Hello,

We sell home telephones through supermarkets and by post, and want a new cordless phone: a handset and a charging base, for an ordinary analogue line. Plan for 500,000 sets a year.

Our buyers are mostly older households. The digit keys must be at least 12 mm apart across and 9.5 mm up and down, centre to centre. The lit display should show at least 32 x 28 mm. We also need keys to start and end a call, two keys for the choices shown on the display, and movement through a menu in four directions. We want a dark body with a silver upper face.

The handset may be no larger than 175 x 55 x 32 mm. With the handset on charge, the set may take up no more than 100 x 120 mm of a hall shelf. For postage, handset and base with cells must stay under 210 g. People put the phone back with one hand, hardly looking, and it must then charge. They also mislay it, so the base must be able to make it ring, and it must be heard when it lies on its back.

It should give 12 hours of talk on rechargeable cells that any shop sells. Changing them must need no tool and no more than 20 N from a thumb. A hard thumb, 50 N, on the earpiece or the display must break nothing. It is used indoors, from 5 to 40 °C.

It must work with our existing 4.8 V adapter (5.5 x 2.1 mm barrel plug) and a six-position line plug, 9.65 mm wide. The radio is DECT, 1880 to 1900 MHz.

The works cost should be no more than 11 euros a set, without adapter, cords and box.

Kind regards,
Purchasing, home telephones

# The design

**What the shelf and the postage allow**

The shelf limit settles the base first. A flat cradle is the easiest thing to drop a phone into, but a handset about 155 mm long would overhang 120 mm by 35 mm. So the handset stands on its foot, in a pocket at the front of an 88 x 105 mm base, with the base's board behind the pocket. It leans back 10 degrees against the dome, so gravity keeps it there without a latch.

The 210 g limit chooses the cells. I budget 189 g for the set with two AAA cells. AA cells weigh about 27 g each against 12 g, which adds 30 g and gives 219 g. AAA it is, NiMH, 750 mAh. Twelve hours of talk then allows a mean drain of 750 / 12 = 62 mA.

Stacking the cells one behind the other would add 10.3 mm to the thickness. Even if I used up the 4 mm between cell well and board, the handset would be about 35 mm thick, over the 32 mm limit. Side by side behind the digit keys, they need only 21 mm of the width. From the back, the thickness is: nub 0.8, cover 2, foam pad 1.05, cell 10.3, well 1.5, space 4.15, board 1, face 7, key 0.8 and the pip on the 5 key 0.3. That makes 28.9 mm.

The length follows from what the thumb and ear need: four rows of digits, call keys on each side of a four-way rocker, a two-way bar, the display, and the earpiece centred 143 mm up. The total is 155 mm. Three columns at 13.5 mm, on a board 43 mm wide, give a width of 49 mm.

**Twenty contacts under the thumb**

Twelve digits, two call keys, two soft keys and four directions make twenty contacts. Twenty tactile switches would feel crisp, but each is a part to buy and solder, which works against the cost aim. One silicone mat does the work, with twenty carbon pills that close copper combs on the board. A pill hangs 0.6 mm above its comb on a buckling skirt, shaped for about 2 N. The digit keys are part of the mat. The other keys are hard caps that take up 0.1 mm at rest, so they don't rattle and travel 0.5 mm.

The bar and the rocker tilt, so one cap serves two or four contacts. The rocker's contacts lie 6.2 mm from its middle, so 0.5 mm of travel is 4.6 degrees. Its flange edge, 8.6 mm out, then rises 0.69 mm. I place the flange 0.75 mm below the panel so that it doesn't strike.

**A silver face that also hides the tooling**

I could mask the front shell and paint its upper part silver. A separate panel, painted all over and heat-staked on six pins, needs no masking, and it does a second job. The front shell has two snap hooks at the top and four barbs at the sides. Steel reaching through the shell's floor forms their undercuts without slides, and the panel covers the holes. The floor is only 1.2 mm thick there.

The window is acrylic, 37.8 x 34.4 mm, on a ledge that leaves 36.4 x 33 mm of display open. It is 2.2 mm thick in the middle and 1.6 mm at the sides. I treat it as a beam over the 33 mm opening, 1.6 mm thick throughout. Then 50 N gives 50 x 33 / 4 = 412 N·mm on a section modulus of 16 mm³, or 26 MPa, against about 65 MPa for acrylic. On the same basis it sags about 1 mm, and the glass lies 1.85 mm behind it. If the whole 50 N goes to the left or right side of the ledge, 3.9 mm from the wall, the floor sees about 23 MPa. The strip of floor below the window is weaker: it is only 8.8 mm wide, less its holes, and crosses the whole handset. With the thumb at the window's lower edge, it would break if it stood alone: clamped at both ends and evenly loaded, 50 x 45 / 12 = 188 N·mm on 2.1 mm³ is 89 MPa, against about 40 MPa for ABS. But the window glued to it and the panel staked to it carry part of the load, and the foam seal behind it passes another part to the display glass.

The earpiece is a ring-shaped slot around a disc. Three small bridges hold the disc, and the floor between the sound holes backs it up.

LEDs light the display from its lower edge, through a grooved polycarbonate guide between a white and a matt film.

The ringing loudspeaker faces the back. Two nubs 0.8 mm high keep its grille about 0.7 mm off a table.

**Putting it back without looking**

The pocket is 50 mm wide at its floor for a 49 mm foot, and widens upward to catch the handset. Its front wall can't follow the handset's lean, because it would overhang and lock the shell in its mould. It therefore tilts forward, with 2.5 degrees of draft at its middle.

Two phosphor-bronze springs in the base touch two plated brass contacts in the foot. Each presses with about 0.3 N, 0.6 N together, and the handset weighs a little over 1 N, so it seats by its own weight. A raised bead on each contact crosses the spring's nose, so they touch at a point.

Each cell's plus terminal lies 0.3 mm behind the end of the well, where only the plus pip can reach it. A reversed cell makes no contact.

The battery cover slides on four hooks with sprung detents. An arm is 1.6 mm wide, 1.7 mm high and 10.9 mm long to the detent, and lifts 0.45 mm: 3 x 2200 x 0.655 x 0.45 / 10.9³ = 1.5 N. Four arms on 45 degree ramps with friction of 0.3 need about 11 N to open, besides the foam pad's friction on the cells.

**Tools for half a million**

At this volume every rigid plastic piece earns an injection mould. Shells, cover, retainer and paging key are ABS; the shells' main walls are 2 to 2.2 mm. Panel and key caps are ABS, painted. Window and light guide come from polished tools. The mat is compression moulded. Foams and films are cut with steel-rule dies, and contacts and shield can in progressive dies. Cells, display, transducers, paging switch, pills, rubber feet and screws are bought.

The handset closes with hooks, catches and only two screws, which the battery cover hides. Screws all round would hold as well, but cost more parts and time.

The base is built upside down: upper shell, paging key, board with springs and switch, lower shell, four screws, feet. For the handset, panel and window go into the front shell, which is then turned face down. Gaskets, receiver, caps, mat and board follow. The loudspeaker is clamped into the rear shell, the leads are soldered, and the shells snap together. Screws, cells and cover finish it.

**Against the brief**

- Handset size: met, 155 x 49 x 28.9 mm over keys and nubs, against 175 x 55 x 32 mm.
- Shelf space: met by the base, 88 x 105 mm against 100 x 120 mm, and the docked handset stays within it. The plugs stick out behind; whether the 15 mm left is enough for them is to be tested.
- Mass: 189 g budgeted against 210 g, without the taller backrest that docking needs; to be weighed with it.
- Digit spacing: met, 13.5 x 10.7 mm, where 12 x 9.5 mm is the least allowed.
- Display: met, the LCD is bought with an image of 32 x 28 mm, and the opening leaves 36.4 x 33 mm clear.
- Call, choice and menu keys, silver face on a dark grey body: met.
- 50 N: the window holds by calculation; the floor strip below it wouldn't if it stood alone. Whether window, panel and display glass relieve it enough is to be tested; if not, it must be stiffened or propped off the board before release. The display glass and the earpiece are to be tested too.
- Talk time: 14 hours planned against 12, at a mean drain of 54 mA; to be tested.
- Cells: met, the bay takes any AAA NiMH cell. The detents need about 11 N by calculation; the whole opening force is to be tested against the 20 N.
- Ringing from the base: met, with a paging key. Loudness on its back: to be tested.
- Plugs: the rear has openings for both sockets; the plugs' fit, the adapter's supply and the radio are to be tested.
- One-handed docking: missed when the handset is turned face to the rear, since it then stands but doesn't charge. Before release, the pocket must seat the handset alike either way round, the charging contacts and springs must move to the middle of the foot's thickness, and the handset's board needs a bridge rectifier to take either polarity. Whether 4.8 V still fills the cells after the rectifier's drop has to be worked out. The right way round, the wide mouth leaves play, so the handset may lean to about 13 degrees; whether it charges there is to be tested. Missed too when the handset is set in leaning too far back: its toe can perch on the front rim, clear of the springs. The low dome touches it below its centre of gravity, so its weight drives the toe forward, and a sloping rim alone wouldn't bring it in. Before release, the backrest must reach above that centre and the rim must slope into the pocket; height and angle have to be found by trial. None of these docking changes is in the model yet: it still has the low dome and charges the handset only one way round.
- 5 to 40 °C: to be tested. 
- Cost: not costed; parts, tools and labour must be priced against the 11 euros before release. The mat, the tilting caps, the two-screw case and the slide-free front shell serve it.

Two more trade-offs. Charging at an assumed 61 mA takes 750 x 1.4 / 61 = 17 hours from empty. And the pocket's front corners have only about 0.8 degrees of draft, so that part of the mould needs a good polish.

design.py (build123d, millimetres) builds the pieces and their assembly, and ends with product, the parts list, where each made piece names the folder of its shop programs. Part 1 of 2:

FILE: design.py
"""Cordless DECT telephone: a handset standing in its charging base."""

from functools import cache
from math import comb, copysign, cos, degrees, pi, radians, sin, sqrt, tan

from build123d import *


WALL, BOWL_WALL, RIB, DRAFT, RIB_DRAFT = 2, 2.2, 1.3, 1.5, 0.6
TALL_RIB = 1.5  # at the root of the ribs that carry the boards
LIP, LIP_WALL, LIP_PLAY = 1, 0.95, 0.1  # the step that joins two shells

# Handset: x across, y up from the foot, z out of the face; its shells part at z = 0.
WIDTH, LENGTH, FOOT_R, HEAD_R, HEAD_ARC = 49, 155, 9, 13, 95
FACE, CROWN_R, EDGE_R = 7, 300, 2
INSIDE, FLOOR = 4.8, 3.6  # z behind the face, and behind the floor under the panel
BACK = -20
BACK_ROWS = [(0, 0, 0), (0.3, -11, 3), (1.5, BACK, 35), (10, BACK, 90)]  # control rows: inset, z, slope
PANEL_W, PANEL_Y, PANEL_R, PANEL_ARC, SEAM_GAP = 43.4, (57.4, 153.3), (9.5, 11.5), (85, 75), 0.15
EAR_Y, EAR_SLOT, EAR_DISC, EAR_DISH = 143, 13.8, 11.8, 15.6
WINDOW_Y, WINDOW, LEDGE = 110.8, (37.8, 34.4), 0.7
STAKES, STAKE_D, STAKE_HEAD = [(side * x, y) for side in (-1, 1) for x, y in ((9.4, 59.2), (14.5, 88), (14.5, 136))], 1.6, (2.8, 0.7)
HOOKS_X, HOOK_Y, HOOK_W, HOOK_T, HOOK_Z, BARB = (-8.8, 8.8), 151.4, 4.5, 1, -6, 0.65
CATCHES, CATCH_W, CATCH_T = [(x, y) for x in (-19.2, 19.2) for y in (89, 135)], 3.5, 1.6  # at the sides, below and above the display
CATCH_ROOT, CATCH_Z, CATCH_TOP, CATCH_PLAY = -7, 2.4, 4.4, 0.05
SCREWS, SCREW_Z = [(-16.8, 8.7), (16.8, 8.7)], -3.3
SMALL_SCREW, SMALL_HEAD, BIG_SCREW, BIG_HEAD = 2.2, (4.2, 1.8), 2.9, (5.5, 2.4)  # pan-head tapping screws
SMALL_HOLE, BIG_HOLE, SCREW_SEAT = 2.4, 3.2, 1.6
MAT_RIBS_Y, BOARD_RIB_Y, TOP_RIB_Y = (24, 45, 77), 93, 128
PILOTS = [(-17, 58.7), (17, 58.7)]  # pins of the front shell through mat and board

KEY, KEY_R, KEY_CORNER_R, KEY_PITCH, KEY_Y, KEY_BOW = (11.5, 8.8), 2.7, 4.4, (13.5, 10.7), 18.3, 135
KEY_GAP, KEY_PROUD, KEY_PIP = 0.2, 0.8, (0.6, 0.3)
KEY_TRAVEL, CAP_PRELOAD = 0.6, 0.1  # the pills' gap, and how much of it the caps take up at rest
BAR_Y, BAR = 81, (38.2, 4.5)
ROCKER_Y, ROCKER, ROCKER_R, ROCKER_BEVEL, ROCKER_GAP, DIMPLE = 68, 15.8, 3.2, 7, 0.25, 4.5
CALL_CORNERS, CALL_RADII = [(10.9, 60.7), (19, 62), (19.2, 75.7), (10.9, 75.8)], [2.8, 5.2, 2.4, 2.4]
CAP_Z, ROCKER_Z, CAP_WALL, FLANGE = 3.8, 3.05, 1.1, 0.7
BAR_REACH, ROCKER_REACH, CALL_X, CALL_Y = 13.5, 6.2, 15, 68.5  # where the contacts lie
MAT_W, MAT_Y, MAT_T, STUB_R, PIVOT_D, VENT = 42.4, (12.3, 85.5), 1, 2.8, 3, (1.2, 0.3)
PIVOT_TIP, PIVOT_TAPER, PIVOT_GRIP = 2.7, 7, 0.2  # the rocker's post runs free into its tapered socket and wedges in the last 0.8
KEY_SKIRT, CAP_SKIRT = (4.3, 17), (2.5, 35)  # top and lean: about 2 N in silicone of 35 Shore A
SKIRT_T = 0.52
PILL_D, PILL_T = 3, 0.5

BOARD_W, BOARD_Y, BOARD_T = 43, (3.2, 132), 1  # its key side lies at z = 0
LCD, LCD_T, GUIDE_T, TAIL_W, TAIL_Y = (40, 38), 1.5, 1.25, 12, 86.4
FILM, PRISM, PRISMS, PRISM_PITCH = 0.1, 0.1, 32, (1.6, 0.6)  # the light guide's grooves close up away from the LEDs
LCD_Z = GUIDE_T + 2 * FILM
GUIDE_PEGS, PEG_D, PEG_HOLE = [(side * 17.5, WINDOW_Y - side * 18.4) for side in (-1, 1)], 1.8, 2
SHIELD_Y, SHIELD, SHIELD_H, SHIELD_T, SHIELD_NOTCH = 108, 26, 2.6, 0.2, 1.6
SHIELD_FOOT_X, SHIELD_FOOT_W, SHIELD_FOOT_H = 9, 3.6, 0.4  # two feet on each wall hold it clear of the tracks that pass under it
FOAM, SQUEEZE, FOAM_WEB, PAD = 1, 0.35, 3, (18, 24, 1.5)
RECEIVER, SPEAKER, SPEAKER_Y, RETAINER_T = (18, 3.4), (23, 4), 105, 2
RETAINER_HOLES, SOUND_HOLE = [(0, -16.5), (0, 16.5)], 4.4
NUBS, NUB_H = [(-10, SPEAKER_Y + 12), (10, SPEAKER_Y + 12)], 0.8  # they keep the grille off the table
MIC_Y, MIC, BOOT_D, BOOT_H, BOOT_BORE, MIC_HOLE = 7.5, (4, 1.5), 6.4, 5.5, 3.6, 1.4
EAR_FOAM, EAR_SQUEEZE = 1.5, 0.5  # thicker, to follow the hooks' play
RECEIVER_Z = FLOOR - EAR_FOAM + EAR_SQUEEZE - RECEIVER[1]
SPEAKER_Z = BACK + WALL + FOAM - SQUEEZE
RETAINER_Z = SPEAKER_Z + SPEAKER[1]
WIRES_X, WIRES_Y = 15, (86.9, 89.1)  # solder eyes: the receiver's on the left, the loudspeaker's on the right

CELL, CELL_X, CELL_Y, CELL_Z = (10.3, 44.3), 5.3, 34.2, -11.8  # AAA, IEC HR03: the well takes 10.5 x 44.5
DECK, DECK_T, COVER_Y, WELL_WALL = -12, 1.8, 72, 1.5
WELL_Z = CELL_Z + CELL[0] / 2
COIL_D, COIL_WIRE, COIL_TURNS, COIL_FREE, COIL_FITTED = 4, 0.5, 5, 7.6, 5  # within the minus pole's 4.3; 3.6 N on the shortest cell, 7.1 on the longest
GUARD, BACKING = 0.3, 0.2  # a terminal lies behind the well's end, out of a reversed cell's reach, and before its groove's floor
LATCHES, LATCH_T, LATCH_STEM, LATCH_ARM = [(x, y) for x in (-17, 17) for y in (28.5, 58)], 1.6, 3, 12
LATCH_H, LATCH_PLAY, DETENT = 1.7, 0.15, 0.6  # the detents hold on ramps of 45 degrees
GRIP_Y, GRIP, GRIP_PITCH, GRIP_GROOVES = 61, (20, 1.5, 0.5), 2.4, 6  # thumb grip on the cover

# Contacts: middle line (y, z) from the tips of the pins in the board, thickness, bend radius, width, and x of the pins.
PIN_D, PIN_POINT, PIN_PROUD = 1, 0.25, 0.7  # a pin is as wide as its hole: its corners bite, and hold the contact true while it is soldered
CHARGE_X, CHARGE_Y, CHARGE_FACE, CHARGE_Z = (-7.5, 7.5), 6, 0.5, -4.5
CONTACT_T, CONTACT_END, CONTACT_W, CONTACT_TOE, CONTACT_PLAY = 0.3, -7, 7, 3, 0.35
BEAD, BEAD_H, BEAD_Z = (2.4, 0.4), 0.3, -4  # it crosses the spring's nose, so that they touch at a point
TERMINAL = ([(0, BOARD_T + PIN_PROUD), (0, CELL_Z + BOARD_T - 3)], CONTACT_T, 0, 5, (0, 2))  # its pins stand aside from the rocker's dome
TERMINAL_Y = (CELL[1] + COIL_FITTED + CONTACT_T) / 2
TONGUE = (COIL_D - 2 * COIL_WIRE, 1.7)
CONTACT_REACH = CHARGE_FACE + CONTACT_T / 2 - CHARGE_Y
CONTACT = ([(0, BOARD_T + PIN_PROUD), (0, -1), (CONTACT_REACH, -1), (CONTACT_REACH, CONTACT_END), (CONTACT_REACH + CONTACT_TOE, CONTACT_END)], CONTACT_T, 0.4, CONTACT_W, (-2.5, 2.5))

# Base: the product's own axes.
BASE_W, BASE_L, FULLNESS, SEAM, BOTTOM = 88, 105, 3.4, 18, 1.8
DOME_ROWS = [  # control rows: half width, y and z in front, y and z behind, slope
    (BASE_W / 2, -BASE_L / 2, SEAM, BASE_L / 2, SEAM, 0), (43.5, -52, 24, 52, 32, 15), (43, -47, 26.5, 52, 43, 55),
    (44, -32, 26.5, 47, 37, 75), (37, -22, 30, 33, 39, 80), (16, -11, 44, 12, 44, 80), (4, -3, 44, 5, 44, 90)]  # its summit is the handset's backrest
BOWL_ROWS = [(0, SEAM, FULLNESS, 0), (3, 12, 4, 35), (9, BOTTOM, 6, 40), (14, BOTTOM, 6, 90)]  # control rows: inset, z, fullness, slope
FEET, FOOT = [(x, y) for x in (-23.3, 23.3) for y in (-29.5, 29.5)], (9, 2.5)
LUG_Y, LUG_Z, LUG = -35.5, 0.2, (9.4, 4)
LEAN = 10
DOCK = Location((0, -31, 15.5), (90 - LEAN, 0, 0))
POCKET_ROWS = [(0, 50, 7.5, (10, 5), 150), (36, 56.5, 15.5, (15, 10), 90)]  # height, width, front, corners, front's arc
POCKET_BACK, MOUTH_R = BACK - 0.5, 1.2  # the pocket is drawn in the handset's axes
BASE_BOARD_W, BASE_BOARD_Y, BASE_BOARD_T = 66, (-3, 48.3), 1.6
BASE_BOARD_Z = SEAM - BASE_BOARD_T
FRONT_SCREWS, REAR_SCREWS = [(-33, -20), (33, -20)], [(-24, 16), (24, 16)]
TOWERS = [(FRONT_SCREWS, SEAM), (REAR_SCREWS, BASE_BOARD_Z)]
POSTS = [(-18, 2), (18, 2), (0, 12), (-26, 36), (26, 36)]
PORTS = {"line": (-10, 13.6, 14.5), "power": (11, 10, 11.6)}  # x, width, height: 6P4C socket, 5.5 x 2.1 barrel socket
SOCKET_Y = BASE_L / 2 - 1.2  # the sockets' mouths
LINE_PEGS_Y = SOCKET_Y - 6.2
PAGE_Y, PAGE_D, PAGE_TOP, COLLAR_Z = 12, 10.6, 44.5, 38
PAGE_LASH = 0.4  # under the collar, so that the switch is never held down
SWITCH, SWITCH_H, SWITCH_TRAVEL = (6, 3.5), 5, 0.25
SPRING_Y, SPRING_T, SPRING_R, SPRING_W = 1, 0.3, 1, 4
SPRING_FREE = 9.5  # degrees of preload: 0.3 N under the handset, 0.2 N when the nose has risen 1.5 and the toe meets the pocket's floor
NOSE_CENTRE = (DOCK * Pos(0, CHARGE_FACE - BEAD_H - SPRING_R - SPRING_T, CHARGE_Z)).position
APEX = Vector(NOSE_CENTRE.Y - SPRING_Y, NOSE_CENTRE.Z - BASE_BOARD_Z + (SPRING_R + SPRING_T / 2) * sqrt(2))
SPRING = ([(0, BASE_BOARD_T + PIN_PROUD), (0, -9.5), *[(APEX.X + y, APEX.Y + z) for y, z in ((5, -5), (0, 0), (-3.7, -3.7), (-7, -3.7))]], SPRING_T, SPRING_R, SPRING_W, (-1.5, 1.5))

ON = (Align.CENTER, Align.CENTER, Align.MIN)
CUT, CLIP = Mode.SUBTRACT, Mode.INTERSECT
DIGITS = [(column, row) for row in (3, 2, 1, 0) for column in (-1, 0, 1)]
DIGIT_SPOTS = [(c * KEY_PITCH[0], KEY_Y + r * KEY_PITCH[1] + (c * KEY_PITCH[0]) ** 2 / (2 * KEY_BOW)) for c, r in DIGITS]
CAP_SPOTS = [(-CALL_X, CALL_Y), (CALL_X, CALL_Y), (-BAR_REACH, BAR_Y), (BAR_REACH, BAR_Y)]
ROCKER_SPOTS = [(x * ROCKER_REACH, ROCKER_Y + y * ROCKER_REACH) for x, y in ((0, 1), (0, -1), (-1, 0), (1, 0))]
KEY_SPOTS = DIGIT_SPOTS + CAP_SPOTS + ROCKER_SPOTS
TERMINAL_SPOTS = [(side * CELL_X, CELL_Y + end * TERMINAL_Y) for end in (1, -1) for side in (-1, 1)]
CONTACT_SPOTS, SPRING_SPOTS = [[(x, y) for x in CHARGE_X] for y in (CHARGE_Y, SPRING_Y)]
TERMINAL_PINS, CONTACT_PINS, SPRING_PINS = [[(x + copysign(1, x) * pin, y) for x, y in spots for pin in shape[4]]
                                            for spots, shape in ((TERMINAL_SPOTS, TERMINAL), (CONTACT_SPOTS, CONTACT), (SPRING_SPOTS, SPRING))]


def level(z):
    return Plane.XY.offset(z)


def outline(width, y0, y1, radii, arcs=(0, 0)):
    """Straight sides, with round corners and ends that may be bowed: radii and arcs are (below, above)."""
    x = width / 2
    sag = [r - sqrt(r * r - x * x) if r else 0 for r in arcs]
    corners = [(-x, y0 + sag[0]), (x, y0 + sag[0]), (x, y1 - sag[1]), (-x, y1 - sag[1])]
    with BuildSketch() as shape:
        with BuildLine():
            for a, b, r in zip(corners, corners[1:] + corners[:1], (arcs[0], 0, arcs[1], 0)):
                RadiusArc(a, b, -r) if r else Line(a, b)
        make_face()
        fillet(shape.vertices().sort_by(Axis.Y)[:2], radii[0])
        fillet(shape.vertices().sort_by(Axis.Y)[-2:], radii[1])
    return shape.face()


def key_shape(corners, radii, grow):
    """A key's outline, from the corners of its opening."""
    with BuildSketch() as shape:
        Polygon(*corners, align=None)
        for corner, radius in zip(corners, radii):
            fillet(shape.vertices().sort_by_distance(corner)[0], radius)
        offset(amount=grow - KEY_GAP)
    return shape.face()


def tile(y, size, radius, grow=0):
    return outline(size[0] + 2 * grow, y - size[1] / 2 - grow, y + size[1] / 2 + grow, (radius + grow,) * 2)


def plan(inset=0, wall=0):
    """The handset's outline, drawn in toward the back and again by a wall."""
    step = inset + wall
    return outline(WIDTH - 2 * step, step, LENGTH - step, (FOOT_R - 0.6 * inset - wall, HEAD_R - 0.8 * inset - wall), (0, HEAD_ARC - step))


def panel_shape(grow=0):
    return outline(PANEL_W + 2 * grow, PANEL_Y[0] - grow, PANEL_Y[1] + grow, [r + grow for r in PANEL_R], [r + grow for r in PANEL_ARC])


def digit_shape(column, row, grow=0):
    """The rows bow upward at the sides; the keypad's two lower corners are rounder."""
    corners = [(column * KEY_PITCH[0] + u * KEY[0] / 2, KEY_Y + row * KEY_PITCH[1] + v * KEY[1] / 2) for u, v in ((-1, -1), (1, -1), (1, 1), (-1, 1))]
    radii = [KEY_CORNER_R if (column, row) == (side, 0) else KEY_R for side in (-1, 1)] + [KEY_R, KEY_R]
    return key_shape([(x, y + x * x / (2 * KEY_BOW)) for x, y in corners], radii, grow)


def call_shape(side, grow=0):
    return key_shape([(side * x, y) for x, y in CALL_CORNERS[::side]], CALL_RADII[::side], grow)


def crown(lift=0):
    """All that lies behind the handset's curved face."""
    return Solid.make_cylinder(CROWN_R + lift, LENGTH + 10, Plane((0, -5, FACE - CROWN_R), (1, 0, 0), (0, 1, 0)))


def boss(spots, d, root, tip, draft=RIB_DRAFT, mode=Mode.ADD):
    """Round posts or cored holes, d across at the tip and wider at the root."""
    height = abs(tip - root)
    for x, y in spots:
        add(Solid.make_cone(d / 2 + height * tan(radians(draft)), d / 2, height, Plane((x, y, root), z_dir=(0, 0, tip - root))), mode=mode)


def top_edges(part):
    return part.faces().sort_by(Axis.Z)[-1].outer_wire().edges()


def blend(rows, wall, count=12):
    """Rows along the Bezier curve of the control rows; each slope becomes the wall's step inward and along z."""
    n = len(rows) - 1
    for t in (k / count for k in range(count + 1)):
        *sizes, slope = [sum(comb(n, k) * t**k * (1 - t) ** (n - k) * v for k, v in enumerate(column)) for column in zip(*rows)]
        yield *sizes, wall * cos(radians(slope)), wall * sin(radians(slope))


@cache
def back_body(wall=0):
    """The handset's rounded back, or the room that a wall leaves in it."""
    return Solid.make_loft([(Pos(0, 0, z + v) * plan(inset, h)).outer_wire() for inset, z, h, v in blend(BACK_ROWS, wall)])


def bay(grow=0):
    """The part of the back that the battery cover takes."""
    with BuildPart() as zone:
        with BuildSketch(Plane.YZ):
            Polygon((-5, DECK + grow), (-5, DECK - 10), (COVER_Y + grow + 0.3, DECK - 10), (COVER_Y + grow, DECK + grow), align=None)
        extrude(amount=WIDTH, both=True)
    return zone.part


def barb_cores():
    """The steel that reaches through the front shell's floor to form the barbs."""
    with BuildPart() as blades:
        for spots, size, z in (([(x, HOOK_Y + 0.45) for x in HOOKS_X], (HOOK_W + 0.3, 1.2), HOOK_Z), ([(x, y - 1.1) for x, y in CATCHES], (CATCH_W + 0.5, 2.5), CATCH_Z)):
            with BuildSketch(level(INSIDE)), Locations(spots):
                Rectangle(*size)
            extrude(amount=z - INSIDE, taper=RIB_DRAFT)
    return blades.solids()


def make_front_shell():
    with BuildPart() as shell:
        extrude(plan(), FACE + 1, taper=DRAFT)
        add(crown(), mode=CLIP)
        fillet(top_edges(shell), EDGE_R)
        extrude(plan(wall=WALL), INSIDE, taper=DRAFT, mode=CUT)
        extrude(plan(wall=WALL - LIP_WALL - LIP_PLAY), LIP + LIP_PLAY, mode=CUT)
        with BuildSketch(level(FLOOR)):  # floor under the panel
            add(plan(wall=WALL / 2))
            with Locations((0, PANEL_Y[0] - 1.4 + KEY_BOW)):
                Circle(KEY_BOW, mode=CLIP)
        extrude(amount=INSIDE - FLOOR)
        with BuildSketch(level(FLOOR)), Locations((0, EAR_Y)):  # receiver's seat, open toward the hooks
            Circle(RECEIVER[0] / 2 + 1.3)
            Circle(RECEIVER[0] / 2 + 0.1, mode=CUT)
            with Locations((0, RECEIVER[0] / 2)):
                Rectangle(2 * RECEIVER[0], RECEIVER[0] / 2, mode=CUT)
        extrude(amount=-2.5)
        for ys, tip in ((MAT_RIBS_Y, MAT_T - 0.15), ({y + 0.8 for _, y in CATCHES}, LIP + LIP_PLAY)):  # ribs that clamp the mat, and tie the catches to the wall
            with BuildSketch(level(INSIDE)), Locations([(side * (WIDTH / 2 - 3.1), y) for side in (-1, 1) for y in ys]):
                Rectangle(2.4, RIB)
            extrude(amount=tip - INSIDE, taper=RIB_DRAFT)
        boss(PILOTS, PEG_D, INSIDE, -BOARD_T)
        boss(PILOTS, PEG_D - 0.8, -BOARD_T, -BOARD_T - 0.8, 26)
        boss(SCREWS, 2.1 * SMALL_SCREW, INSIDE, 0)
        boss(SCREWS, 0.8 * SMALL_SCREW, 0, INSIDE + 0.5, mode=CUT)
        for x in HOOKS_X:
            with BuildSketch(Plane.YZ.offset(x)):
                back, tip = HOOK_Y - HOOK_T, HOOK_Z - 2
                Polygon((back - 0.1, FLOOR), (back, tip), (HOOK_Y - 0.1, tip), (HOOK_Y + BARB, HOOK_Z - 0.5), (HOOK_Y + BARB, HOOK_Z), (HOOK_Y, HOOK_Z), (HOOK_Y, FLOOR), align=None)
            extrude(amount=HOOK_W / 2, both=True)
        for x, y in CATCHES:  # barbs for the rear shell's catches; the lower pair also stops the board
            with BuildSketch(Plane.YZ.offset(x)), Locations((y + 0.1, 0)):
                Polygon((0, FLOOR), (0, CATCH_Z), (-BARB, CATCH_Z), (-BARB, CATCH_Z - 0.35), (0.05, LIP + LIP_PLAY), (0.1, 0), (RIB, 0), (RIB + 0.05, FLOOR), align=None)
            extrude(amount=CATCH_W / 2, both=True)
        add(barb_cores(), mode=CUT)
        extrude(Pos(0, 0, INSIDE) * panel_shape(SEAM_GAP), FACE, mode=CUT)
        with BuildSketch(level(FLOOR)):  # openings for key caps, display, sound and stakes
            add(panel_shape(-1.2))
            split(bisect_by=Plane.XZ.offset(-MAT_Y[1]))
            add(tile(WINDOW_Y, WINDOW, 1, -LEDGE))
            with Locations((0, EAR_Y)), PolarLocations((EAR_SLOT - SOUND_HOLE) / 2, 3, 30):  # the floor between them carries the disc
                Circle(SOUND_HOLE / 2)
            with Locations(STAKES):
                Circle(STAKE_D / 2 + 1.1, mode=CUT)
                Circle(STAKE_D / 2 + 0.1)
        extrude(amount=INSIDE - FLOOR, mode=CUT)
        with BuildSketch(level(INSIDE)):
            add([digit_shape(*key, KEY_GAP) for key in DIGITS])
            with Locations((0, MIC_Y)):
                Circle(MIC_HOLE / 2)
        extrude(amount=FACE, mode=CUT)
    return shell.part


def make_face_panel(staked=True):
    with BuildPart() as panel:
        extrude(Pos(0, 0, INSIDE) * panel_shape(), FACE - INSIDE + 1, taper=DRAFT)
        add(crown(), mode=CLIP)
        with Locations((0, EAR_Y, FACE - 0.6)):
            Cone(EAR_SLOT / 2, EAR_DISH / 2, 0.6, align=ON, mode=CUT)
        with BuildSketch(level(INSIDE)):
            add([tile(WINDOW_Y, WINDOW, 1, SEAM_GAP), tile(BAR_Y, BAR, 1.8, KEY_GAP), tile(ROCKER_Y, (ROCKER, ROCKER), ROCKER_R, ROCKER_GAP)])
            add([call_shape(side, KEY_GAP) for side in (-1, 1)])
            with Locations((0, EAR_Y)):
                Circle(EAR_SLOT / 2)
        extrude(amount=FACE, mode=CUT)
        boss([(0, EAR_Y)], EAR_DISC, INSIDE, FACE - 0.2)
        with BuildSketch(level(INSIDE)), Locations((0, EAR_Y)), PolarLocations((EAR_SLOT + EAR_DISC) / 4, 3, 90):  # bridges
            Rectangle(2, 1)
        extrude(amount=1.4)
        head_d, head_h = STAKE_HEAD
        boss(STAKES, STAKE_D, INSIDE, FLOOR - (0 if staked else head_h * (head_d / STAKE_D) ** 2))
        if staked:
            boss(STAKES, head_d, FLOOR, FLOOR - head_h)
    return panel.part

def make_window():
    with BuildPart() as window:
        extrude(Pos(0, 0, INSIDE) * tile(WINDOW_Y, WINDOW, 1), FACE - INSIDE + 1, taper=DRAFT)
        add(crown(), mode=CLIP)
    return window.part


def key_cap(shape, z, draft=1):
    """A hollow cap whose top follows the face; shape(grow) is its outline."""
    walls = lambda grow, top: [Pos(0, 0, h) * shape(grow - (h - z) * tan(radians(draft))) for h in (z, top)]
    with BuildPart() as cap:
        loft(walls(0, FACE + 1), ruled=True)
        add(crown(KEY_PROUD), mode=CLIP)
        fillet(top_edges(cap), 0.4)
        loft(walls(-CAP_WALL, FACE - 1.2), ruled=True, mode=CUT)
    return cap.part

def make_call_key(side):
    shape = lambda grow: call_shape(side, grow)
    with BuildPart() as key:
        add(key_cap(shape, CAP_Z))
        with BuildSketch(level(CAP_Z)):
            add(shape(FLANGE))
            add(shape(-CAP_WALL / 2), mode=CUT)
        extrude(amount=INSIDE - CAP_Z)
        with BuildSketch(level(CAP_Z)), Locations((side * CALL_X, CALL_Y)):  # rib that presses the mat
            Rectangle(6.6, 1)
        extrude(amount=FACE - 1 - CAP_Z)
    return key.part


def make_talk_key():
    return make_call_key(-1)


def make_end_key():
    return make_call_key(1)


def make_soft_key_bar():
    with BuildPart() as bar:
        add(key_cap(lambda grow: tile(BAR_Y, BAR, 1.8, grow), CAP_Z))
        with Locations((0, BAR_Y, CAP_Z)):  # half-round trunnions roll behind the panel
            Cylinder(INSIDE - CAP_Z, BAR[1] + 2, rotation=(90, 0, 0))
            Box(2, BAR[1] - 1, FACE - 1 - CAP_Z, align=ON)
        split(bisect_by=level(CAP_Z))
    return bar.part


def make_rocker():
    shape = lambda grow: tile(ROCKER_Y, (ROCKER, ROCKER), ROCKER_R, grow)
    with BuildPart() as rocker:
        add(key_cap(lambda grow: shape(grow + 0.25), ROCKER_Z, ROCKER_BEVEL))
        extrude(Pos(0, 0, FACE + 1) * shape(-0.7), -0.65, taper=45, mode=CUT)  # dish inside a raised rim
        boss([(0, ROCKER_Y)], DIMPLE - 0.6, FACE + 0.5, FACE + 0.05, 40, CUT)
        with BuildSketch(level(ROCKER_Z)):
            add(shape(FLANGE))
            add(shape(-CAP_WALL / 2), mode=CUT)
        extrude(amount=1)
        with BuildSketch(level(ROCKER_Z)), Locations((0, ROCKER_Y)):  # four ribs, and a socket that grips the mat's pivot
            Rectangle(ROCKER - 1.2, 1)
            Rectangle(1, ROCKER - 1.2)
            Circle(PIVOT_TIP / 2 + 1.2)
        extrude(amount=FACE - 1.2 - ROCKER_Z)
        boss([(0, ROCKER_Y)], PIVOT_TIP - PIVOT_GRIP, ROCKER_Z, FACE - 1.2, PIVOT_TAPER, CUT)
    return rocker.part


def make_key_mat():
    with BuildPart() as keys:
        for key in DIGITS:
            extrude(Pos(0, 0, KEY_SKIRT[0]) * digit_shape(*key), FACE)
        add(crown(KEY_PROUD), mode=CLIP)
        fillet(keys.edges().filter_by_position(Axis.Z, FACE - 0.5, FACE + 1), 0.5)
        boss([DIGIT_SPOTS[4]], KEY_PIP[0], FACE + KEY_PROUD - 0.1, FACE + KEY_PROUD + KEY_PIP[1], 35)  # pip that marks the 5
    with BuildPart() as mat:
        with BuildSketch():
            add(outline(MAT_W, *MAT_Y, (3, 3)))
            with Locations(PILOTS):
                Circle(PEG_HOLE / 2, mode=CUT)
            with Locations([(x + copysign(TERMINAL[4][1] / 2, x), y) for x, y in TERMINAL_SPOTS[:2]]):  # room for the upper terminals' solder joints
                SlotCenterToCenter(TERMINAL[4][1], PIN_D + 1.4, mode=CUT)
        extrude(amount=MAT_T)
        for z, wall, mode in ((MAT_T, 0, Mode.ADD), (0, SKIRT_T, CUT)):  # skirts, and the hollows under them
            top, lean = KEY_SKIRT
            with BuildSketch(level(z)):
                add([digit_shape(*key, (top - z) * tan(radians(lean)) - wall / cos(radians(lean))) for key in DIGITS])
            extrude(amount=top - z, taper=lean, mode=mode)
            top, lean = CAP_SKIRT
            boss(CAP_SPOTS + ROCKER_SPOTS, 2 * (STUB_R - wall / cos(radians(lean))), z, top, lean, mode)
        with BuildSketch():  # grooves that let the air out of the hollows, and back in
            with Locations((0, KEY_Y)), GridLocations(KEY_PITCH[0], 0, 3, 1):
                Rectangle(VENT[0], MAT_Y[1] - KEY_Y, align=(Align.CENTER, Align.MIN))
            with Locations((0, ROCKER_Y)):
                Rectangle(2 * CALL_X, VENT[0])
        extrude(amount=VENT[1], mode=CUT)
        add(keys.part)
        boss(CAP_SPOTS, 2 * STUB_R, CAP_SKIRT[0], CAP_Z + CAP_PRELOAD, 0.01)
        boss(ROCKER_SPOTS, 2 * STUB_R, CAP_SKIRT[0], ROCKER_Z + CAP_PRELOAD, 0.01)
        boss([(0, BAR_Y)], PIVOT_D, MAT_T, CAP_Z)
        boss([(0, ROCKER_Y)], PIVOT_TIP, MAT_T, FACE - 1.2, PIVOT_TAPER)
        for spots, (top, _) in ((DIGIT_SPOTS, KEY_SKIRT), (CAP_SPOTS + ROCKER_SPOTS, CAP_SKIRT)):
            boss(spots, PILL_D + 0.2, top, KEY_TRAVEL + PILL_T, 8)
    return mat.part


def disc(d, height, bore=0):
    with BuildPart() as part:
        Cylinder(d / 2, height, align=ON)
        if bore:
            Cylinder(bore / 2, height, align=ON, mode=CUT)
    return part.part


def make_display_gasket():
    with BuildPart() as gasket:
        with BuildSketch():
            add(tile(0, [size - 2 * LEDGE for size in WINDOW], 0.5, FOAM_WEB))
            add(tile(0, [size - 2 * LEDGE for size in WINDOW], 0.5), mode=CUT)
        extrude(amount=FOAM)
    return gasket.part


def make_receiver_gasket():
    return disc(RECEIVER[0], EAR_FOAM, RECEIVER[0] - 2 * FOAM_WEB)


def make_speaker_gasket():
    return disc(SPEAKER[0], FOAM, SPEAKER[0] - 2 * FOAM_WEB)


def make_cell_pad():
    with BuildPart() as pad:
        extrude(tile(0, PAD, 2), PAD[2])
    return pad.part


def make_microphone_boot():
    """A sleeve that is stretched over the capsule and squeezed between board and shell."""
    return disc(BOOT_D, BOOT_H, BOOT_BORE)


def film(size):
    with BuildPart() as sheet:
        extrude(tile(0, size, 0.5), FILM)
    return sheet.part


def make_reflector():
    """White film, with adhesive round its rim on both faces: it holds the light guide on the board."""
    return film((LCD[0], WINDOW[1]))


def make_diffuser():
    """Matt film, with adhesive round its rim on both faces: it holds the glass in the light guide."""
    return film(LCD)


def make_light_guide():
    """Prism grooves in its underside turn the LEDs' light toward the glass."""
    first, last = PRISM_PITCH
    rows = [WINDOW_Y - WINDOW[1] / 2 + 0.3 + k * first - k * (k - 1) / 2 * (first - last) / (PRISMS - 2) for k in range(PRISMS)]
    with BuildPart() as guide:
        extrude(tile(WINDOW_Y, LCD, 0.1, 1.15), LCD_Z + 0.95)
        with Locations((0, WINDOW_Y, GUIDE_T)):
            Box(LCD[0] + 0.2, LCD[1] + 0.2, LCD_T, align=ON, mode=CUT)
        with Locations((0, WINDOW_Y - LCD[1] / 2, GUIDE_T)):  # way out for the tail
            Box(TAIL_W + 1, 4, LCD_T, align=ON, mode=CUT)
        with BuildSketch(Plane.YZ), Locations([(y, 0) for y in rows]):
            Polygon((-PRISM, 0), (PRISM, 0), (0, PRISM), align=None)
        extrude(amount=WINDOW[0] / 2 - LEDGE / 2, both=True, mode=CUT)
        boss(GUIDE_PEGS, PEG_D, 0, -FILM - BOARD_T)
    return guide.part


def strip(path, thickness, radius, width):
    with BuildPart() as bent:
        with BuildSketch(Plane.YZ):
            with BuildLine():
                FilletPolyline(*path, radius=radius + thickness / 2) if radius else Line(*path)
            trace(line_width=thickness)
        extrude(amount=width / 2, both=True)
    return bent.part


def make_lcd():
    edge, tail = WINDOW_Y - LCD[1] / 2, 0.2
    with BuildPart() as lcd:
        with Locations((0, WINDOW_Y, LCD_Z)):
            Box(*LCD, LCD_T, align=ON)
        add(strip([(edge + 1, LCD_Z + 0.4), (edge - 1.5, LCD_Z + 0.4), (edge - 2.7, tail / 2), (TAIL_Y, tail / 2)], tail, 0.4, TAIL_W))
    return lcd.part


def pin_corners(x, length):
    half, point = PIN_D / 2, PIN_D / 2 - PIN_POINT
    return [(x + u, z) for u, z in ((-half, 0), (half, 0), (half, length - 2 * PIN_POINT), (point, length), (-point, length), (-half, length - 2 * PIN_POINT))]


def contact(path, thickness, radius, width, pins):
    """A bent contact that stands in the board on two pointed pins, with its shoulder at z = 0."""
    with BuildPart() as part:
        add(strip([(0, 0), *path[1:]], thickness, radius, width))
        with BuildSketch(Plane.XZ):
            for x in pins:
                Polygon(*pin_corners(x, path[0][1]), align=None)
        extrude(amount=thickness / 2, both=True)
    return part.part


def make_battery_terminal():
    return contact(*TERMINAL)


def make_spring_terminal():
    """The minus terminal: the coil's closed end is pushed over a lanced tongue, which centres it and takes its side loads."""
    width, length = TONGUE
    with BuildPart() as terminal:
        add(contact(*TERMINAL))
        with Locations((length / 2, 0, CELL_Z + BOARD_T)):
            Box(length, CONTACT_T, width, mode=CUT)
        with Locations((0, -length / 2, CELL_Z + BOARD_T)):
            Box(CONTACT_T, length, width)
    return terminal.part


def make_cell_spring():
    return disc(COIL_D, COIL_FITTED, COIL_D - 2 * COIL_WIRE)


def make_charging_contact():
    with BuildPart() as part:
        add(contact(*CONTACT))
        for side, mode in ((-1, Mode.ADD), (1, CUT)):  # embossed bead
            with BuildSketch(Plane.XZ.offset(-CONTACT_REACH - side * CONTACT_T / 2)), Locations((0, BEAD_Z)):
                SlotOverall(BEAD[0] + 2 * BEAD_H, BEAD[1] + 2 * BEAD_H, rotation=90)
            extrude(amount=BEAD_H, taper=45, mode=mode)
    return part.part


def make_charging_spring():
    return contact(*SPRING)


def make_shield_can():
    """Lid at z = 0, four walls folded up from it."""
    reach, edge = (SHIELD - SHIELD_T) / 2, SHIELD_H - SHIELD_FOOT_H
    with BuildPart() as can:
        add(strip([(-reach, edge), (-reach, SHIELD_T / 2), (reach, SHIELD_T / 2), (reach, edge)], SHIELD_T, SHIELD_T, SHIELD - 2 * SHIELD_NOTCH))
        with Locations((0, 0, edge)), GridLocations(2 * SHIELD_FOOT_X, 2 * reach, 2, 2):
            Box(SHIELD_FOOT_W, SHIELD_T, SHIELD_FOOT_H, align=ON)
        add(can.part, rotation=(0, 0, 90))
    return can.part


def make_handset_board():
    with BuildPart() as board:
        with BuildSketch():
            add(outline(BOARD_W, *BOARD_Y, (6, 2)))
            with Locations([(copysign(BOARD_W / 2, x), y - 1) for x, y in CATCHES[::2]]):  # notches for the lower catches
                RectangleRounded(BOARD_W - 2 * CATCHES[-1][0] + CATCH_W + 0.8, CATCH_T + 1, 0.6, mode=CUT)
            with Locations(TERMINAL_PINS + CONTACT_PINS):
                Circle(PIN_D / 2, mode=CUT)
            with Locations(SCREWS):
                Circle(SMALL_HOLE / 2, mode=CUT)
            with Locations(GUIDE_PEGS + PILOTS):
                Circle(PEG_HOLE / 2, mode=CUT)
        extrude(amount=BOARD_T)
    return board.part


def contact_notch(x):
    with BuildPart() as notch:
        with BuildSketch(level(LIP)), Locations((x, CHARGE_FACE + 0.5)):
            Rectangle(CONTACT_W + 1, 2 * CONTACT_TOE)
        extrude(amount=CONTACT_END - CONTACT_T / 2 - CONTACT_PLAY - BOARD_T - LIP, taper=1)
    return notch.part


def catch_window(x):
    with BuildPart() as window:
        with BuildSketch(Plane((x, LENGTH + 2, HOOK_Z - 1), (1, 0, 0), (0, -1, 0))):
            Rectangle(HOOK_W + 0.7, 2.3)
        extrude(amount=LENGTH + 2 - HOOK_Y, taper=1)
    return window.part


def make_rear_shell():
    well = lambda grow, reach: tile(CELL_Y, (4 * CELL_X + 0.2, 2 * reach), 1, grow)
    end, groove = TERMINAL_Y - CONTACT_T / 2 - GUARD, TERMINAL_Y + CONTACT_T / 2 + BACKING
    floor = BACK + WALL
    with BuildPart() as shell:
        with BuildSketch(level(BACK)):  # ribs that carry the board
            with Locations([(side * (WIDTH / 2 - 2.5), y) for side in (-1, 1) for y in (*MAT_RIBS_Y, BOARD_RIB_Y, TOP_RIB_Y)]):
                Rectangle(5, TALL_RIB)
        extrude(amount=-BOARD_T - BACK, taper=RIB_DRAFT)
        with BuildSketch(level(BACK)), Locations([(x, HOOK_Y + 2.45) for x in HOOKS_X]):  # catches for the top hooks
            Rectangle(HOOK_W + 3, 5)
        extrude(amount=-BOARD_T - BACK, taper=RIB_DRAFT)
        with BuildSketch(level(CATCH_ROOT)), Locations([(x + copysign(CATCH_W / 2, x), y - CATCH_T / 2) for x, y in CATCHES]):  # ribs under the side catches
            Rectangle(2 * CATCH_W, CATCH_T + 0.2)
        extrude(amount=BACK - CATCH_ROOT, taper=-RIB_DRAFT)
        add(back_body(WALL / 2), mode=CLIP)
        add(back_body() - (back_body(WALL) - bay(DECK_T)))
        add(bay(), mode=CUT)
        with BuildSketch():
            add(plan(wall=WALL - LIP_WALL))
            add(plan(wall=WALL), mode=CUT)
        extrude(amount=LIP)
        for x, y in CATCHES:  # side catches: a notch above the lip takes the front shell's barb
            with BuildSketch(Plane.YZ.offset(x)), Locations((y, 0)):
                neck, head = 0.05 - BARB, CATCH_Z + CATCH_PLAY
                Polygon((-CATCH_T - 0.1, CATCH_ROOT), (0.1, CATCH_ROOT), (0.01, LIP), (neck, LIP), (neck, head), (0, head), (0, CATCH_TOP - 1.1), (-0.7, CATCH_TOP), (0.02 - CATCH_T, CATCH_TOP), align=None)
            extrude(amount=CATCH_W / 2, both=True)
        with BuildSketch(Plane.XZ.offset(-TOP_RIB_Y)):  # ramps that centre the board's top end
            with Locations((BOARD_W / 2 + 0.1, 0)):
                Polygon((0, -BOARD_T), (1.4, -BOARD_T), (1.4, LIP), (0.6, LIP), (0, 0), align=None)
            mirror(about=Plane.YZ)
        extrude(amount=0.55, both=True)
        extrude(Pos(0, 0, DECK) * well(WELL_WALL, groove), WELL_Z + WELL_WALL - DECK, taper=1)
        extrude(Pos(0, 0, DECK) * well(0, end), WELL_Z - DECK, taper=1, mode=CUT)
        with BuildSketch(level(WELL_Z + WELL_WALL)), Locations((0, CELL_Y)):  # spine behind the digit keys
            Rectangle(RIB, 36)
        extrude(amount=-BOARD_T - WELL_Z - WELL_WALL, taper=RIB_DRAFT)
        with BuildSketch(level(DECK + DECK_T)), Locations((0, ROCKER_Y + 1)):  # and behind the rocker
            Rectangle(RIB, 7)
        extrude(amount=-BOARD_T - DECK - DECK_T, taper=RIB_DRAFT)
        for x in CHARGE_X:  # stops behind the charging contacts, with a lead-in
            with BuildSketch(Plane.YZ.offset(x)), Locations((CHARGE_Y + CONTACT_REACH + CONTACT_TOE + CONTACT_PLAY, DECK + DECK_T)):
                Polygon((-0.05, 0), (1.7, 0), (1.65, 4.3), (0.8, 4.3), (0, 3), align=None)
            extrude(amount=CONTACT_W / 2 - 1, both=True)
        for z, flare, taper in ((DECK, 0, RIB_DRAFT), (WELL_Z + WELL_WALL, 0.5, 20)):  # grooves for the terminals, and funnels that let them and the free springs in
            with BuildSketch(level(z)), Locations((0, CELL_Y)), GridLocations(2 * CELL_X, 2 * groove - COIL_FREE - 1, 2, 2):
                Rectangle(TERMINAL[3] + 0.6 + 2 * flare, COIL_FREE + 1 + 2 * flare)
            extrude(amount=WELL_Z - z, taper=taper, mode=CUT)
        with BuildSketch(level(DECK)):  # slots for the cover's latches, and holes for their detents
            with Locations([(x, y - (LATCH_ARM + LATCH_STEM) / 2) for x, y in LATCHES]):
                Rectangle(LATCH_T + 0.4, LATCH_ARM + LATCH_STEM + 0.4)
            with Locations([(x, y + LATCH_ARM - 0.9) for x, y in LATCHES]):
                Rectangle(LATCH_T + 0.4, 2)
        extrude(amount=DECK_T, mode=CUT)
        boss(SCREWS, SMALL_HEAD[0] + 2.8, DECK + DECK_T, -BOARD_T)
        boss(SCREWS, SMALL_HEAD[0] + 0.4, DECK, SCREW_Z, mode=CUT)
        boss(SCREWS, SMALL_HOLE, SCREW_Z, 0, mode=CUT)
        boss([(0, EAR_Y - 3)], 7, floor - 0.5, RECEIVER_Z)  # post behind the receiver
        boss([(0, EAR_Y - 3)], 4.8, RECEIVER_Z, floor, mode=CUT)
        boss([(0, SPEAKER_Y)], SPEAKER[0] + 2.6, floor, floor + 3)
        boss([(0, SPEAKER_Y)], SPEAKER[0] + 0.2, floor + 3, floor, mode=CUT)
        retainer_screws = [(x, SPEAKER_Y + y) for x, y in RETAINER_HOLES]
        boss(retainer_screws, 2.1 * SMALL_SCREW, floor, RETAINER_Z)
        boss(retainer_screws, 0.8 * SMALL_SCREW, RETAINER_Z, floor - 0.5, mode=CUT)
        with BuildSketch(level(BACK)), Locations((0, SPEAKER_Y)):  # grille
            for ring in range(3):
                with PolarLocations(3.4 * ring, 6 * ring or 1):
                    Circle(0.8)
        extrude(amount=WALL, mode=CUT)
        boss(NUBS, 1.4, BACK, BACK - NUB_H, 40)
        add([contact_notch(x) for x in CHARGE_X] + [catch_window(x) for x in HOOKS_X], mode=CUT)
    return shell.part


def make_battery_cover():
    under = DECK + DECK_T + LATCH_PLAY
    top = under + LATCH_H
    with BuildPart() as cover:
        with BuildSketch(level(BACK)), Locations([(x, y + (LATCH_ARM - LATCH_STEM) / 2) for x, y in LATCHES]):  # ribs under the latches
            Rectangle(LATCH_T + 0.15, LATCH_ARM + LATCH_STEM + 0.15)
        extrude(amount=DECK - BACK, taper=RIB_DRAFT)
        add(back_body(WALL / 2), mode=CLIP)
        add((back_body() - back_body(WALL)) & bay())
        for x, y in LATCHES:
            with BuildSketch(Plane.YZ.offset(x)), Locations((y, 0)):
                Polygon((-LATCH_STEM, DECK), (0, DECK), (0, under), (LATCH_ARM - 2, under), (LATCH_ARM - 2 + DETENT, under - DETENT), (LATCH_ARM - 1.1, under - DETENT),
                        (LATCH_ARM, under + 0.1), (LATCH_ARM, top), (-LATCH_STEM, top), align=None)
            extrude(amount=LATCH_T / 2, both=True)
        with BuildSketch(level(BACK)), Locations((0, GRIP_Y)), GridLocations(0, GRIP_PITCH, 1, GRIP_GROOVES):
            SlotOverall(*GRIP[:2])
        extrude(amount=GRIP[2], taper=20, mode=CUT)
    return cover.part

def make_speaker_retainer():
    with BuildPart() as retainer:
        with BuildSketch():
            SlotCenterToCenter(2 * RETAINER_HOLES[1][1], 6, rotation=90)
            Circle(SPEAKER[0] / 2 - 2)
        extrude(amount=RETAINER_T)
        Cylinder(5, RETAINER_T, align=ON, mode=CUT)
        boss(RETAINER_HOLES, SMALL_HOLE, 0, RETAINER_T, mode=CUT)
    return retainer.part

def oval(half, y0, z0, y1, z1, n=FULLNESS):
    """A rounded-square section of the base, which may rise toward the back."""
    middle, back = Vector(0, y0 + y1, z0 + z1) / 2, Vector(0, y1 - y0, z1 - z0) / 2
    turns = [(cos(k * pi / 16), sin(k * pi / 16)) for k in range(32)]
    points = [middle + (back * c - Vector(half * s, 0, 0)) / (abs(c) ** n + abs(s) ** n) ** (1 / n) for c, s in turns]
    return Wire(Edge.make_spline(points, periodic=True, parameters=list(range(33))))


def rim(inset, z=SEAM, n=FULLNESS):
    return oval(BASE_W / 2 - inset, inset - BASE_L / 2, z, BASE_L / 2 - inset, z, n)


@cache
def dome(wall=0):
    return Solid.make_loft([oval(half - h, y0 + h, z0 - v, y1 - h, z1 - v) for half, y0, z0, y1, z1, h, v in blend(DOME_ROWS, wall)])


@cache
def bowl(wall=0):
    return Solid.make_loft([rim(inset + h, z + v, n) for inset, z, n, h, v in blend(BOWL_ROWS, wall)])


def pocket(wall=0):
    """The handset's seat: it leans on the rear wall, and the front wall stands upright to leave the mould."""
    sections = [DOCK * Pos(0, height - wall, 0) * Rot(90, 0, 0) * outline(width + 2 * wall, POCKET_BACK - wall, front + wall, [r + wall for r in corners], (0, arc + wall))
                for height, width, front, corners, arc in POCKET_ROWS]
    return Solid.make_loft([section.outer_wire() for section in sections], ruled=True)


def port(x, width, height):
    with BuildPart() as notch:
        with BuildSketch(level(SEAM)), Locations((x, BASE_L / 2)):
            Rectangle(width, 14)
        extrude(amount=height, taper=1)
    return notch.part


def spring_slot(x):
    return Solid.make_box(SPRING_W + 1, 10.5, 8, Plane((x - (SPRING_W + 1) / 2, NOSE_CENTRE.Y - 4.5, NOSE_CENTRE.Z - 4)))


def make_upper_shell():
    with BuildPart() as shell:
        add(pocket(WALL))
        boss(FRONT_SCREWS + REAR_SCREWS, 2 * BIG_SCREW, PAGE_TOP, SEAM, 1)
        boss([(0, PAGE_Y)], PAGE_D + 2.8, PAGE_TOP, COLLAR_Z)  # collar that guides the paging key
        add(dome(WALL / 2) + Solid.extrude(Face(rim(WALL / 2)), (0, 0, -SEAM)), mode=CLIP)
        add(dome() - dome(WALL))
        add(pocket(), mode=CUT)
        skin = shell.faces().sort_by(SortBy.AREA)[-1]
        fillet(skin.inner_wires().sort_by(SortBy.LENGTH)[-1].edges(), MOUTH_R)
        extrude(Face(rim(BOWL_WALL - LIP_WALL - LIP_PLAY), [rim(WALL + 1)]), LIP + LIP_PLAY, dir=(0, 0, 1), mode=CUT)
        for spots, depth in ((FRONT_SCREWS, 11), (REAR_SCREWS, 20.3)):
            boss(spots, 0.81 * BIG_SCREW - 2 * depth * tan(radians(0.7)), SEAM, SEAM + depth, 0.7, CUT)
        boss([(0, PAGE_Y)], PAGE_D + 2 * KEY_GAP, PAGE_TOP + 1, COLLAR_Z, mode=CUT)
        add([port(*size) for size in PORTS.values()] + [spring_slot(x) for x in CHARGE_X], mode=CUT)
    return shell.part


def make_lower_shell():
    with BuildPart() as room:
        add(bowl(BOWL_WALL))
        for spots, top in TOWERS:
            boss(spots, BIG_HEAD[0] + 3.3, 0, top, mode=CUT)
        for size in ((6, TALL_RIB), (TALL_RIB, 6)):  # cross-shaped posts under the board
            with BuildSketch(level(BOTTOM)), Locations(POSTS):
                Rectangle(*size)
            extrude(amount=BASE_BOARD_Z - BOTTOM, taper=RIB_DRAFT, mode=CUT)
    with BuildPart() as shell:
        add(bowl())
        add(room.part, mode=CUT)
        extrude(Face(rim(BOWL_WALL - LIP_WALL), [rim(BOWL_WALL)]), LIP, dir=(0, 0, 1))
        for spots, top in TOWERS:
            boss(spots, BIG_HEAD[0] + 0.5, 0, top - SCREW_SEAT, mode=CUT)
            boss(spots, BIG_HOLE, top - SCREW_SEAT, top, mode=CUT)
        boss(FEET, FOOT[0] + 0.3, 0, FOOT[1], mode=CUT)
        extrude(Pos(0, 0, BOTTOM + 0.5) * tile(LUG_Y, LUG, 0.8), LUG_Z - BOTTOM - 0.5, taper=10)  # lug against tipping
        add([port(*size) for size in PORTS.values()], mode=CUT)
    return shell.part


def make_base_board():
    with BuildPart() as board:
        with BuildSketch():
            add(outline(BASE_BOARD_W, *BASE_BOARD_Y, (2, 17)))
            with Locations(SPRING_PINS):
                Circle(PIN_D / 2, mode=CUT)
            with Locations(REAR_SCREWS):
                Circle(BIG_HOLE / 2, mode=CUT)
            with Locations((PORTS["line"][0], LINE_PEGS_Y)), GridLocations(12, 0, 2, 1):  # pegs of the line socket
                Circle(1.15, mode=CUT)
        extrude(amount=BASE_BOARD_T)
    return board.part


def make_paging_key():
    """Rings the handset; it lies behind the pocket and rests on its switch"""
    flange = COLLAR_Z - PAGE_LASH
    with BuildPart() as key:
        boss([(0, 0)], PAGE_D - 0.1, flange, PAGE_TOP)
        fillet(top_edges(key), 0.6)
        boss([(0, 0)], PAGE_D + 2, flange - 1, flange)
        boss([(0, 0)], PAGE_D - 2.6, flange - 1, PAGE_TOP - 1.5, mode=CUT)
        boss([(0, 0)], 2.6, PAGE_TOP - 1.5, SEAM + SWITCH_H)
    return key.part


def make_switch():
    """The body of a 6 x 6 tactile switch, without its four legs"""
    with BuildPart() as switch:
        Box(SWITCH[0], SWITCH[0], SWITCH[1], align=ON)
        with Locations((0, 0, 2 - SWITCH_TRAVEL)):
            Cylinder(1.8, SWITCH[1], align=ON, mode=CUT)
    return switch.part


def make_screw(d, length, head):
    with BuildPart() as screw:
        Cylinder(head[0] / 2, head[1], align=ON)
        fillet(top_edges(screw), 0.45 * head[1])
        boss([(0, 0)], d, 0, 0.8 * d - length, 0.01)
        with Locations((0, 0, -length)):
            Cone(0.1 * d, d / 2, 0.8 * d, align=ON)
    return screw.part


def make_cell():
    with BuildPart() as cell:
        Cylinder(CELL[0] / 2, CELL[1] - 1.2, align=ON)
        chamfer(cell.edges().filter_by(GeomType.CIRCLE), 0.4)
        Cylinder(1.85, CELL[1], align=ON)
    return cell.part


def make_foot():
    with BuildPart() as foot:
        Cone(0.42 * FOOT[0], FOOT[0] / 2, FOOT[1], align=(Align.CENTER, Align.CENTER, Align.MAX))
    return foot.part


if __name__ == "__main__":
    at = lambda *place: DOCK * Pos(*place)
    minus_end = lambda side: at(side * CELL_X, CELL_Y + side * (CELL[1] - COIL_FITTED) / 2, CELL_Z)
    DOWN = Rot(180, 0, 0)
    on_board = lambda x, y: at(x, y, -BOARD_T) * Rot(0, 0, 180 if x < 0 else 0)
    terminal, spring_terminal = make_battery_terminal(), make_spring_terminal()
    coil, charging_contact, spring = make_cell_spring(), make_charging_contact(), make_charging_spring()
    pill, cell, foot = disc(PILL_D, PILL_T), make_cell(), make_foot()
    case_screw, retainer_screw, base_screw = make_screw(SMALL_SCREW, 8, SMALL_HEAD), make_screw(SMALL_SCREW, 6.5, SMALL_HEAD), make_screw(BIG_SCREW, 9.5, BIG_HEAD)
    assembly = Compound(children=[
        Location() * make_lower_shell(),  # Lower shell-1
        Location() * make_upper_shell(),  # Upper shell-1
        Pos(0, 0, BASE_BOARD_Z) * make_base_board(),  # Base board-1
        *[Pos(*spot, BASE_BOARD_Z) * spring for spot in SPRING_SPOTS],  # Charging spring
        Pos(0, PAGE_Y, SEAM) * make_switch(),  # Paging switch-1
        Pos(0, PAGE_Y, SEAM + 2) * disc(3.5, SWITCH_H - 2),  # Switch plunger-1
        Pos(0, PAGE_Y, 0) * make_paging_key(),  # Paging key-1
        *[Pos(x, y, top - SCREW_SEAT) * DOWN * base_screw for spots, top in TOWERS for x, y in spots],  # Base screw
        *[Pos(x, y, FOOT[1]) * foot for x, y in FEET],  # Foot
        DOCK * make_front_shell(),  # Front shell-1
        DOCK * make_face_panel(),  # Face panel-1
        DOCK * make_window(),  # Window-1
        DOCK * make_talk_key(),  # Talk key-1
        DOCK * make_end_key(),  # End key-1
        DOCK * make_soft_key_bar(),  # Soft key bar-1
        DOCK * make_rocker(),  # Rocker-1
        DOCK * make_key_mat(),  # Key mat-1
        *[at(x, y, KEY_TRAVEL) * pill for x, y in KEY_SPOTS],  # Carbon pill
        at(0, WINDOW_Y, FLOOR - FOAM) * make_display_gasket(),  # Display gasket-1
        DOCK * make_lcd(),  # LCD-1
        at(0, WINDOW_Y, LCD_Z - FILM) * make_diffuser(),  # Diffuser-1
        at(0, 0, FILM) * make_light_guide(),  # Light guide-1
        at(0, WINDOW_Y, 0) * make_reflector(),  # Reflector-1
        at(0, 0, -BOARD_T) * make_handset_board(),  # Handset board-1
        at(0, SHIELD_Y, -BOARD_T - SHIELD_H) * make_shield_can(),  # Shield can-1
        at(0, MIC_Y, 0) * disc(*MIC),  # Microphone-1
        at(0, MIC_Y, 0) * make_microphone_boot(),  # Microphone boot-1
        at(0, EAR_Y, FLOOR - EAR_FOAM) * make_receiver_gasket(),  # Receiver gasket-1
        at(0, EAR_Y, RECEIVER_Z) * disc(*RECEIVER),  # Receiver-1
        *[on_board(side * CELL_X, CELL_Y - side * TERMINAL_Y) * terminal for side in (-1, 1)],  # Battery terminal
        *[on_board(side * CELL_X, CELL_Y + side * TERMINAL_Y) * spring_terminal for side in (-1, 1)],  # Spring terminal
        *[minus_end(side) * Rot(-side * 90, 0, 0) * coil for side in (-1, 1)],  # Cell spring
        *[at(*spot, -BOARD_T) * charging_contact for spot in CONTACT_SPOTS],  # Charging contact
        DOCK * make_rear_shell(),  # Rear shell-1
        at(0, SPEAKER_Y, BACK + WALL) * make_speaker_gasket(),  # Speaker gasket-1
        at(0, SPEAKER_Y, SPEAKER_Z) * disc(*SPEAKER),  # Loudspeaker-1
        at(0, SPEAKER_Y, RETAINER_Z) * make_speaker_retainer(),  # Speaker retainer-1
        *[at(x, SPEAKER_Y + y, RETAINER_Z + RETAINER_T) * retainer_screw for x, y in RETAINER_HOLES],  # Retainer screw
        *[at(x, y, SCREW_Z) * DOWN * case_screw for x, y in SCREWS],  # Case screw
        *[minus_end(side) * Rot(side * 90, 0, 0) * cell for side in (-1, 1)],  # Cell
        DOCK * make_battery_cover(),  # Battery cover-1
        at(0, CELL_Y, BACK + WALL) * make_cell_pad(),  # Cell pad-1
    ])

    point = lambda *place: list(at(*place).position)
    way = lambda *vector: list(at(*vector).position - DOCK.position)
    UP, OUT, IN = way(0, 1, 0), way(0, 0, 1), way(0, 0, -1)
    copies = lambda name, count: [f"{name}-{k + 1}" for k in range(count)]
    made = lambda name, material, finish, **more: {name: {"folder": name.lower().replace(" ", "_"), "material": material, "finish": finish, **more}}
    put = lambda names, side, travel=30: {"put": names if isinstance(names, list) else [names], "from": side, "travel": travel}
    GREY, SILVER, PILLS = "#3f4042 plastic", "#dcdde0 paint", copies("Carbon pill", len(KEY_SPOTS))
    CONTACTS, MINUS, COILS = copies("Battery terminal", 2) + copies("Charging contact", 2), copies("Spring terminal", 2), copies("Cell spring", 2)
    KEY_ROOM, KEY_REACH = [pitch / 2 - 0.05 for pitch in KEY_PITCH], 25
    CAP_TRAVEL = KEY_TRAVEL - CAP_PRELOAD
    BAR_TILT, ROCKER_TILT, KEY_TILT = degrees(CAP_TRAVEL / BAR_REACH), degrees(CAP_TRAVEL / ROCKER_REACH), degrees(KEY_TRAVEL / KEY_REACH)
    product = {  # without the plug-top adapter and the line cord, which plug into the base's rear
        "name": "Cordless telephone with charging base",
        "yearly": 500000,
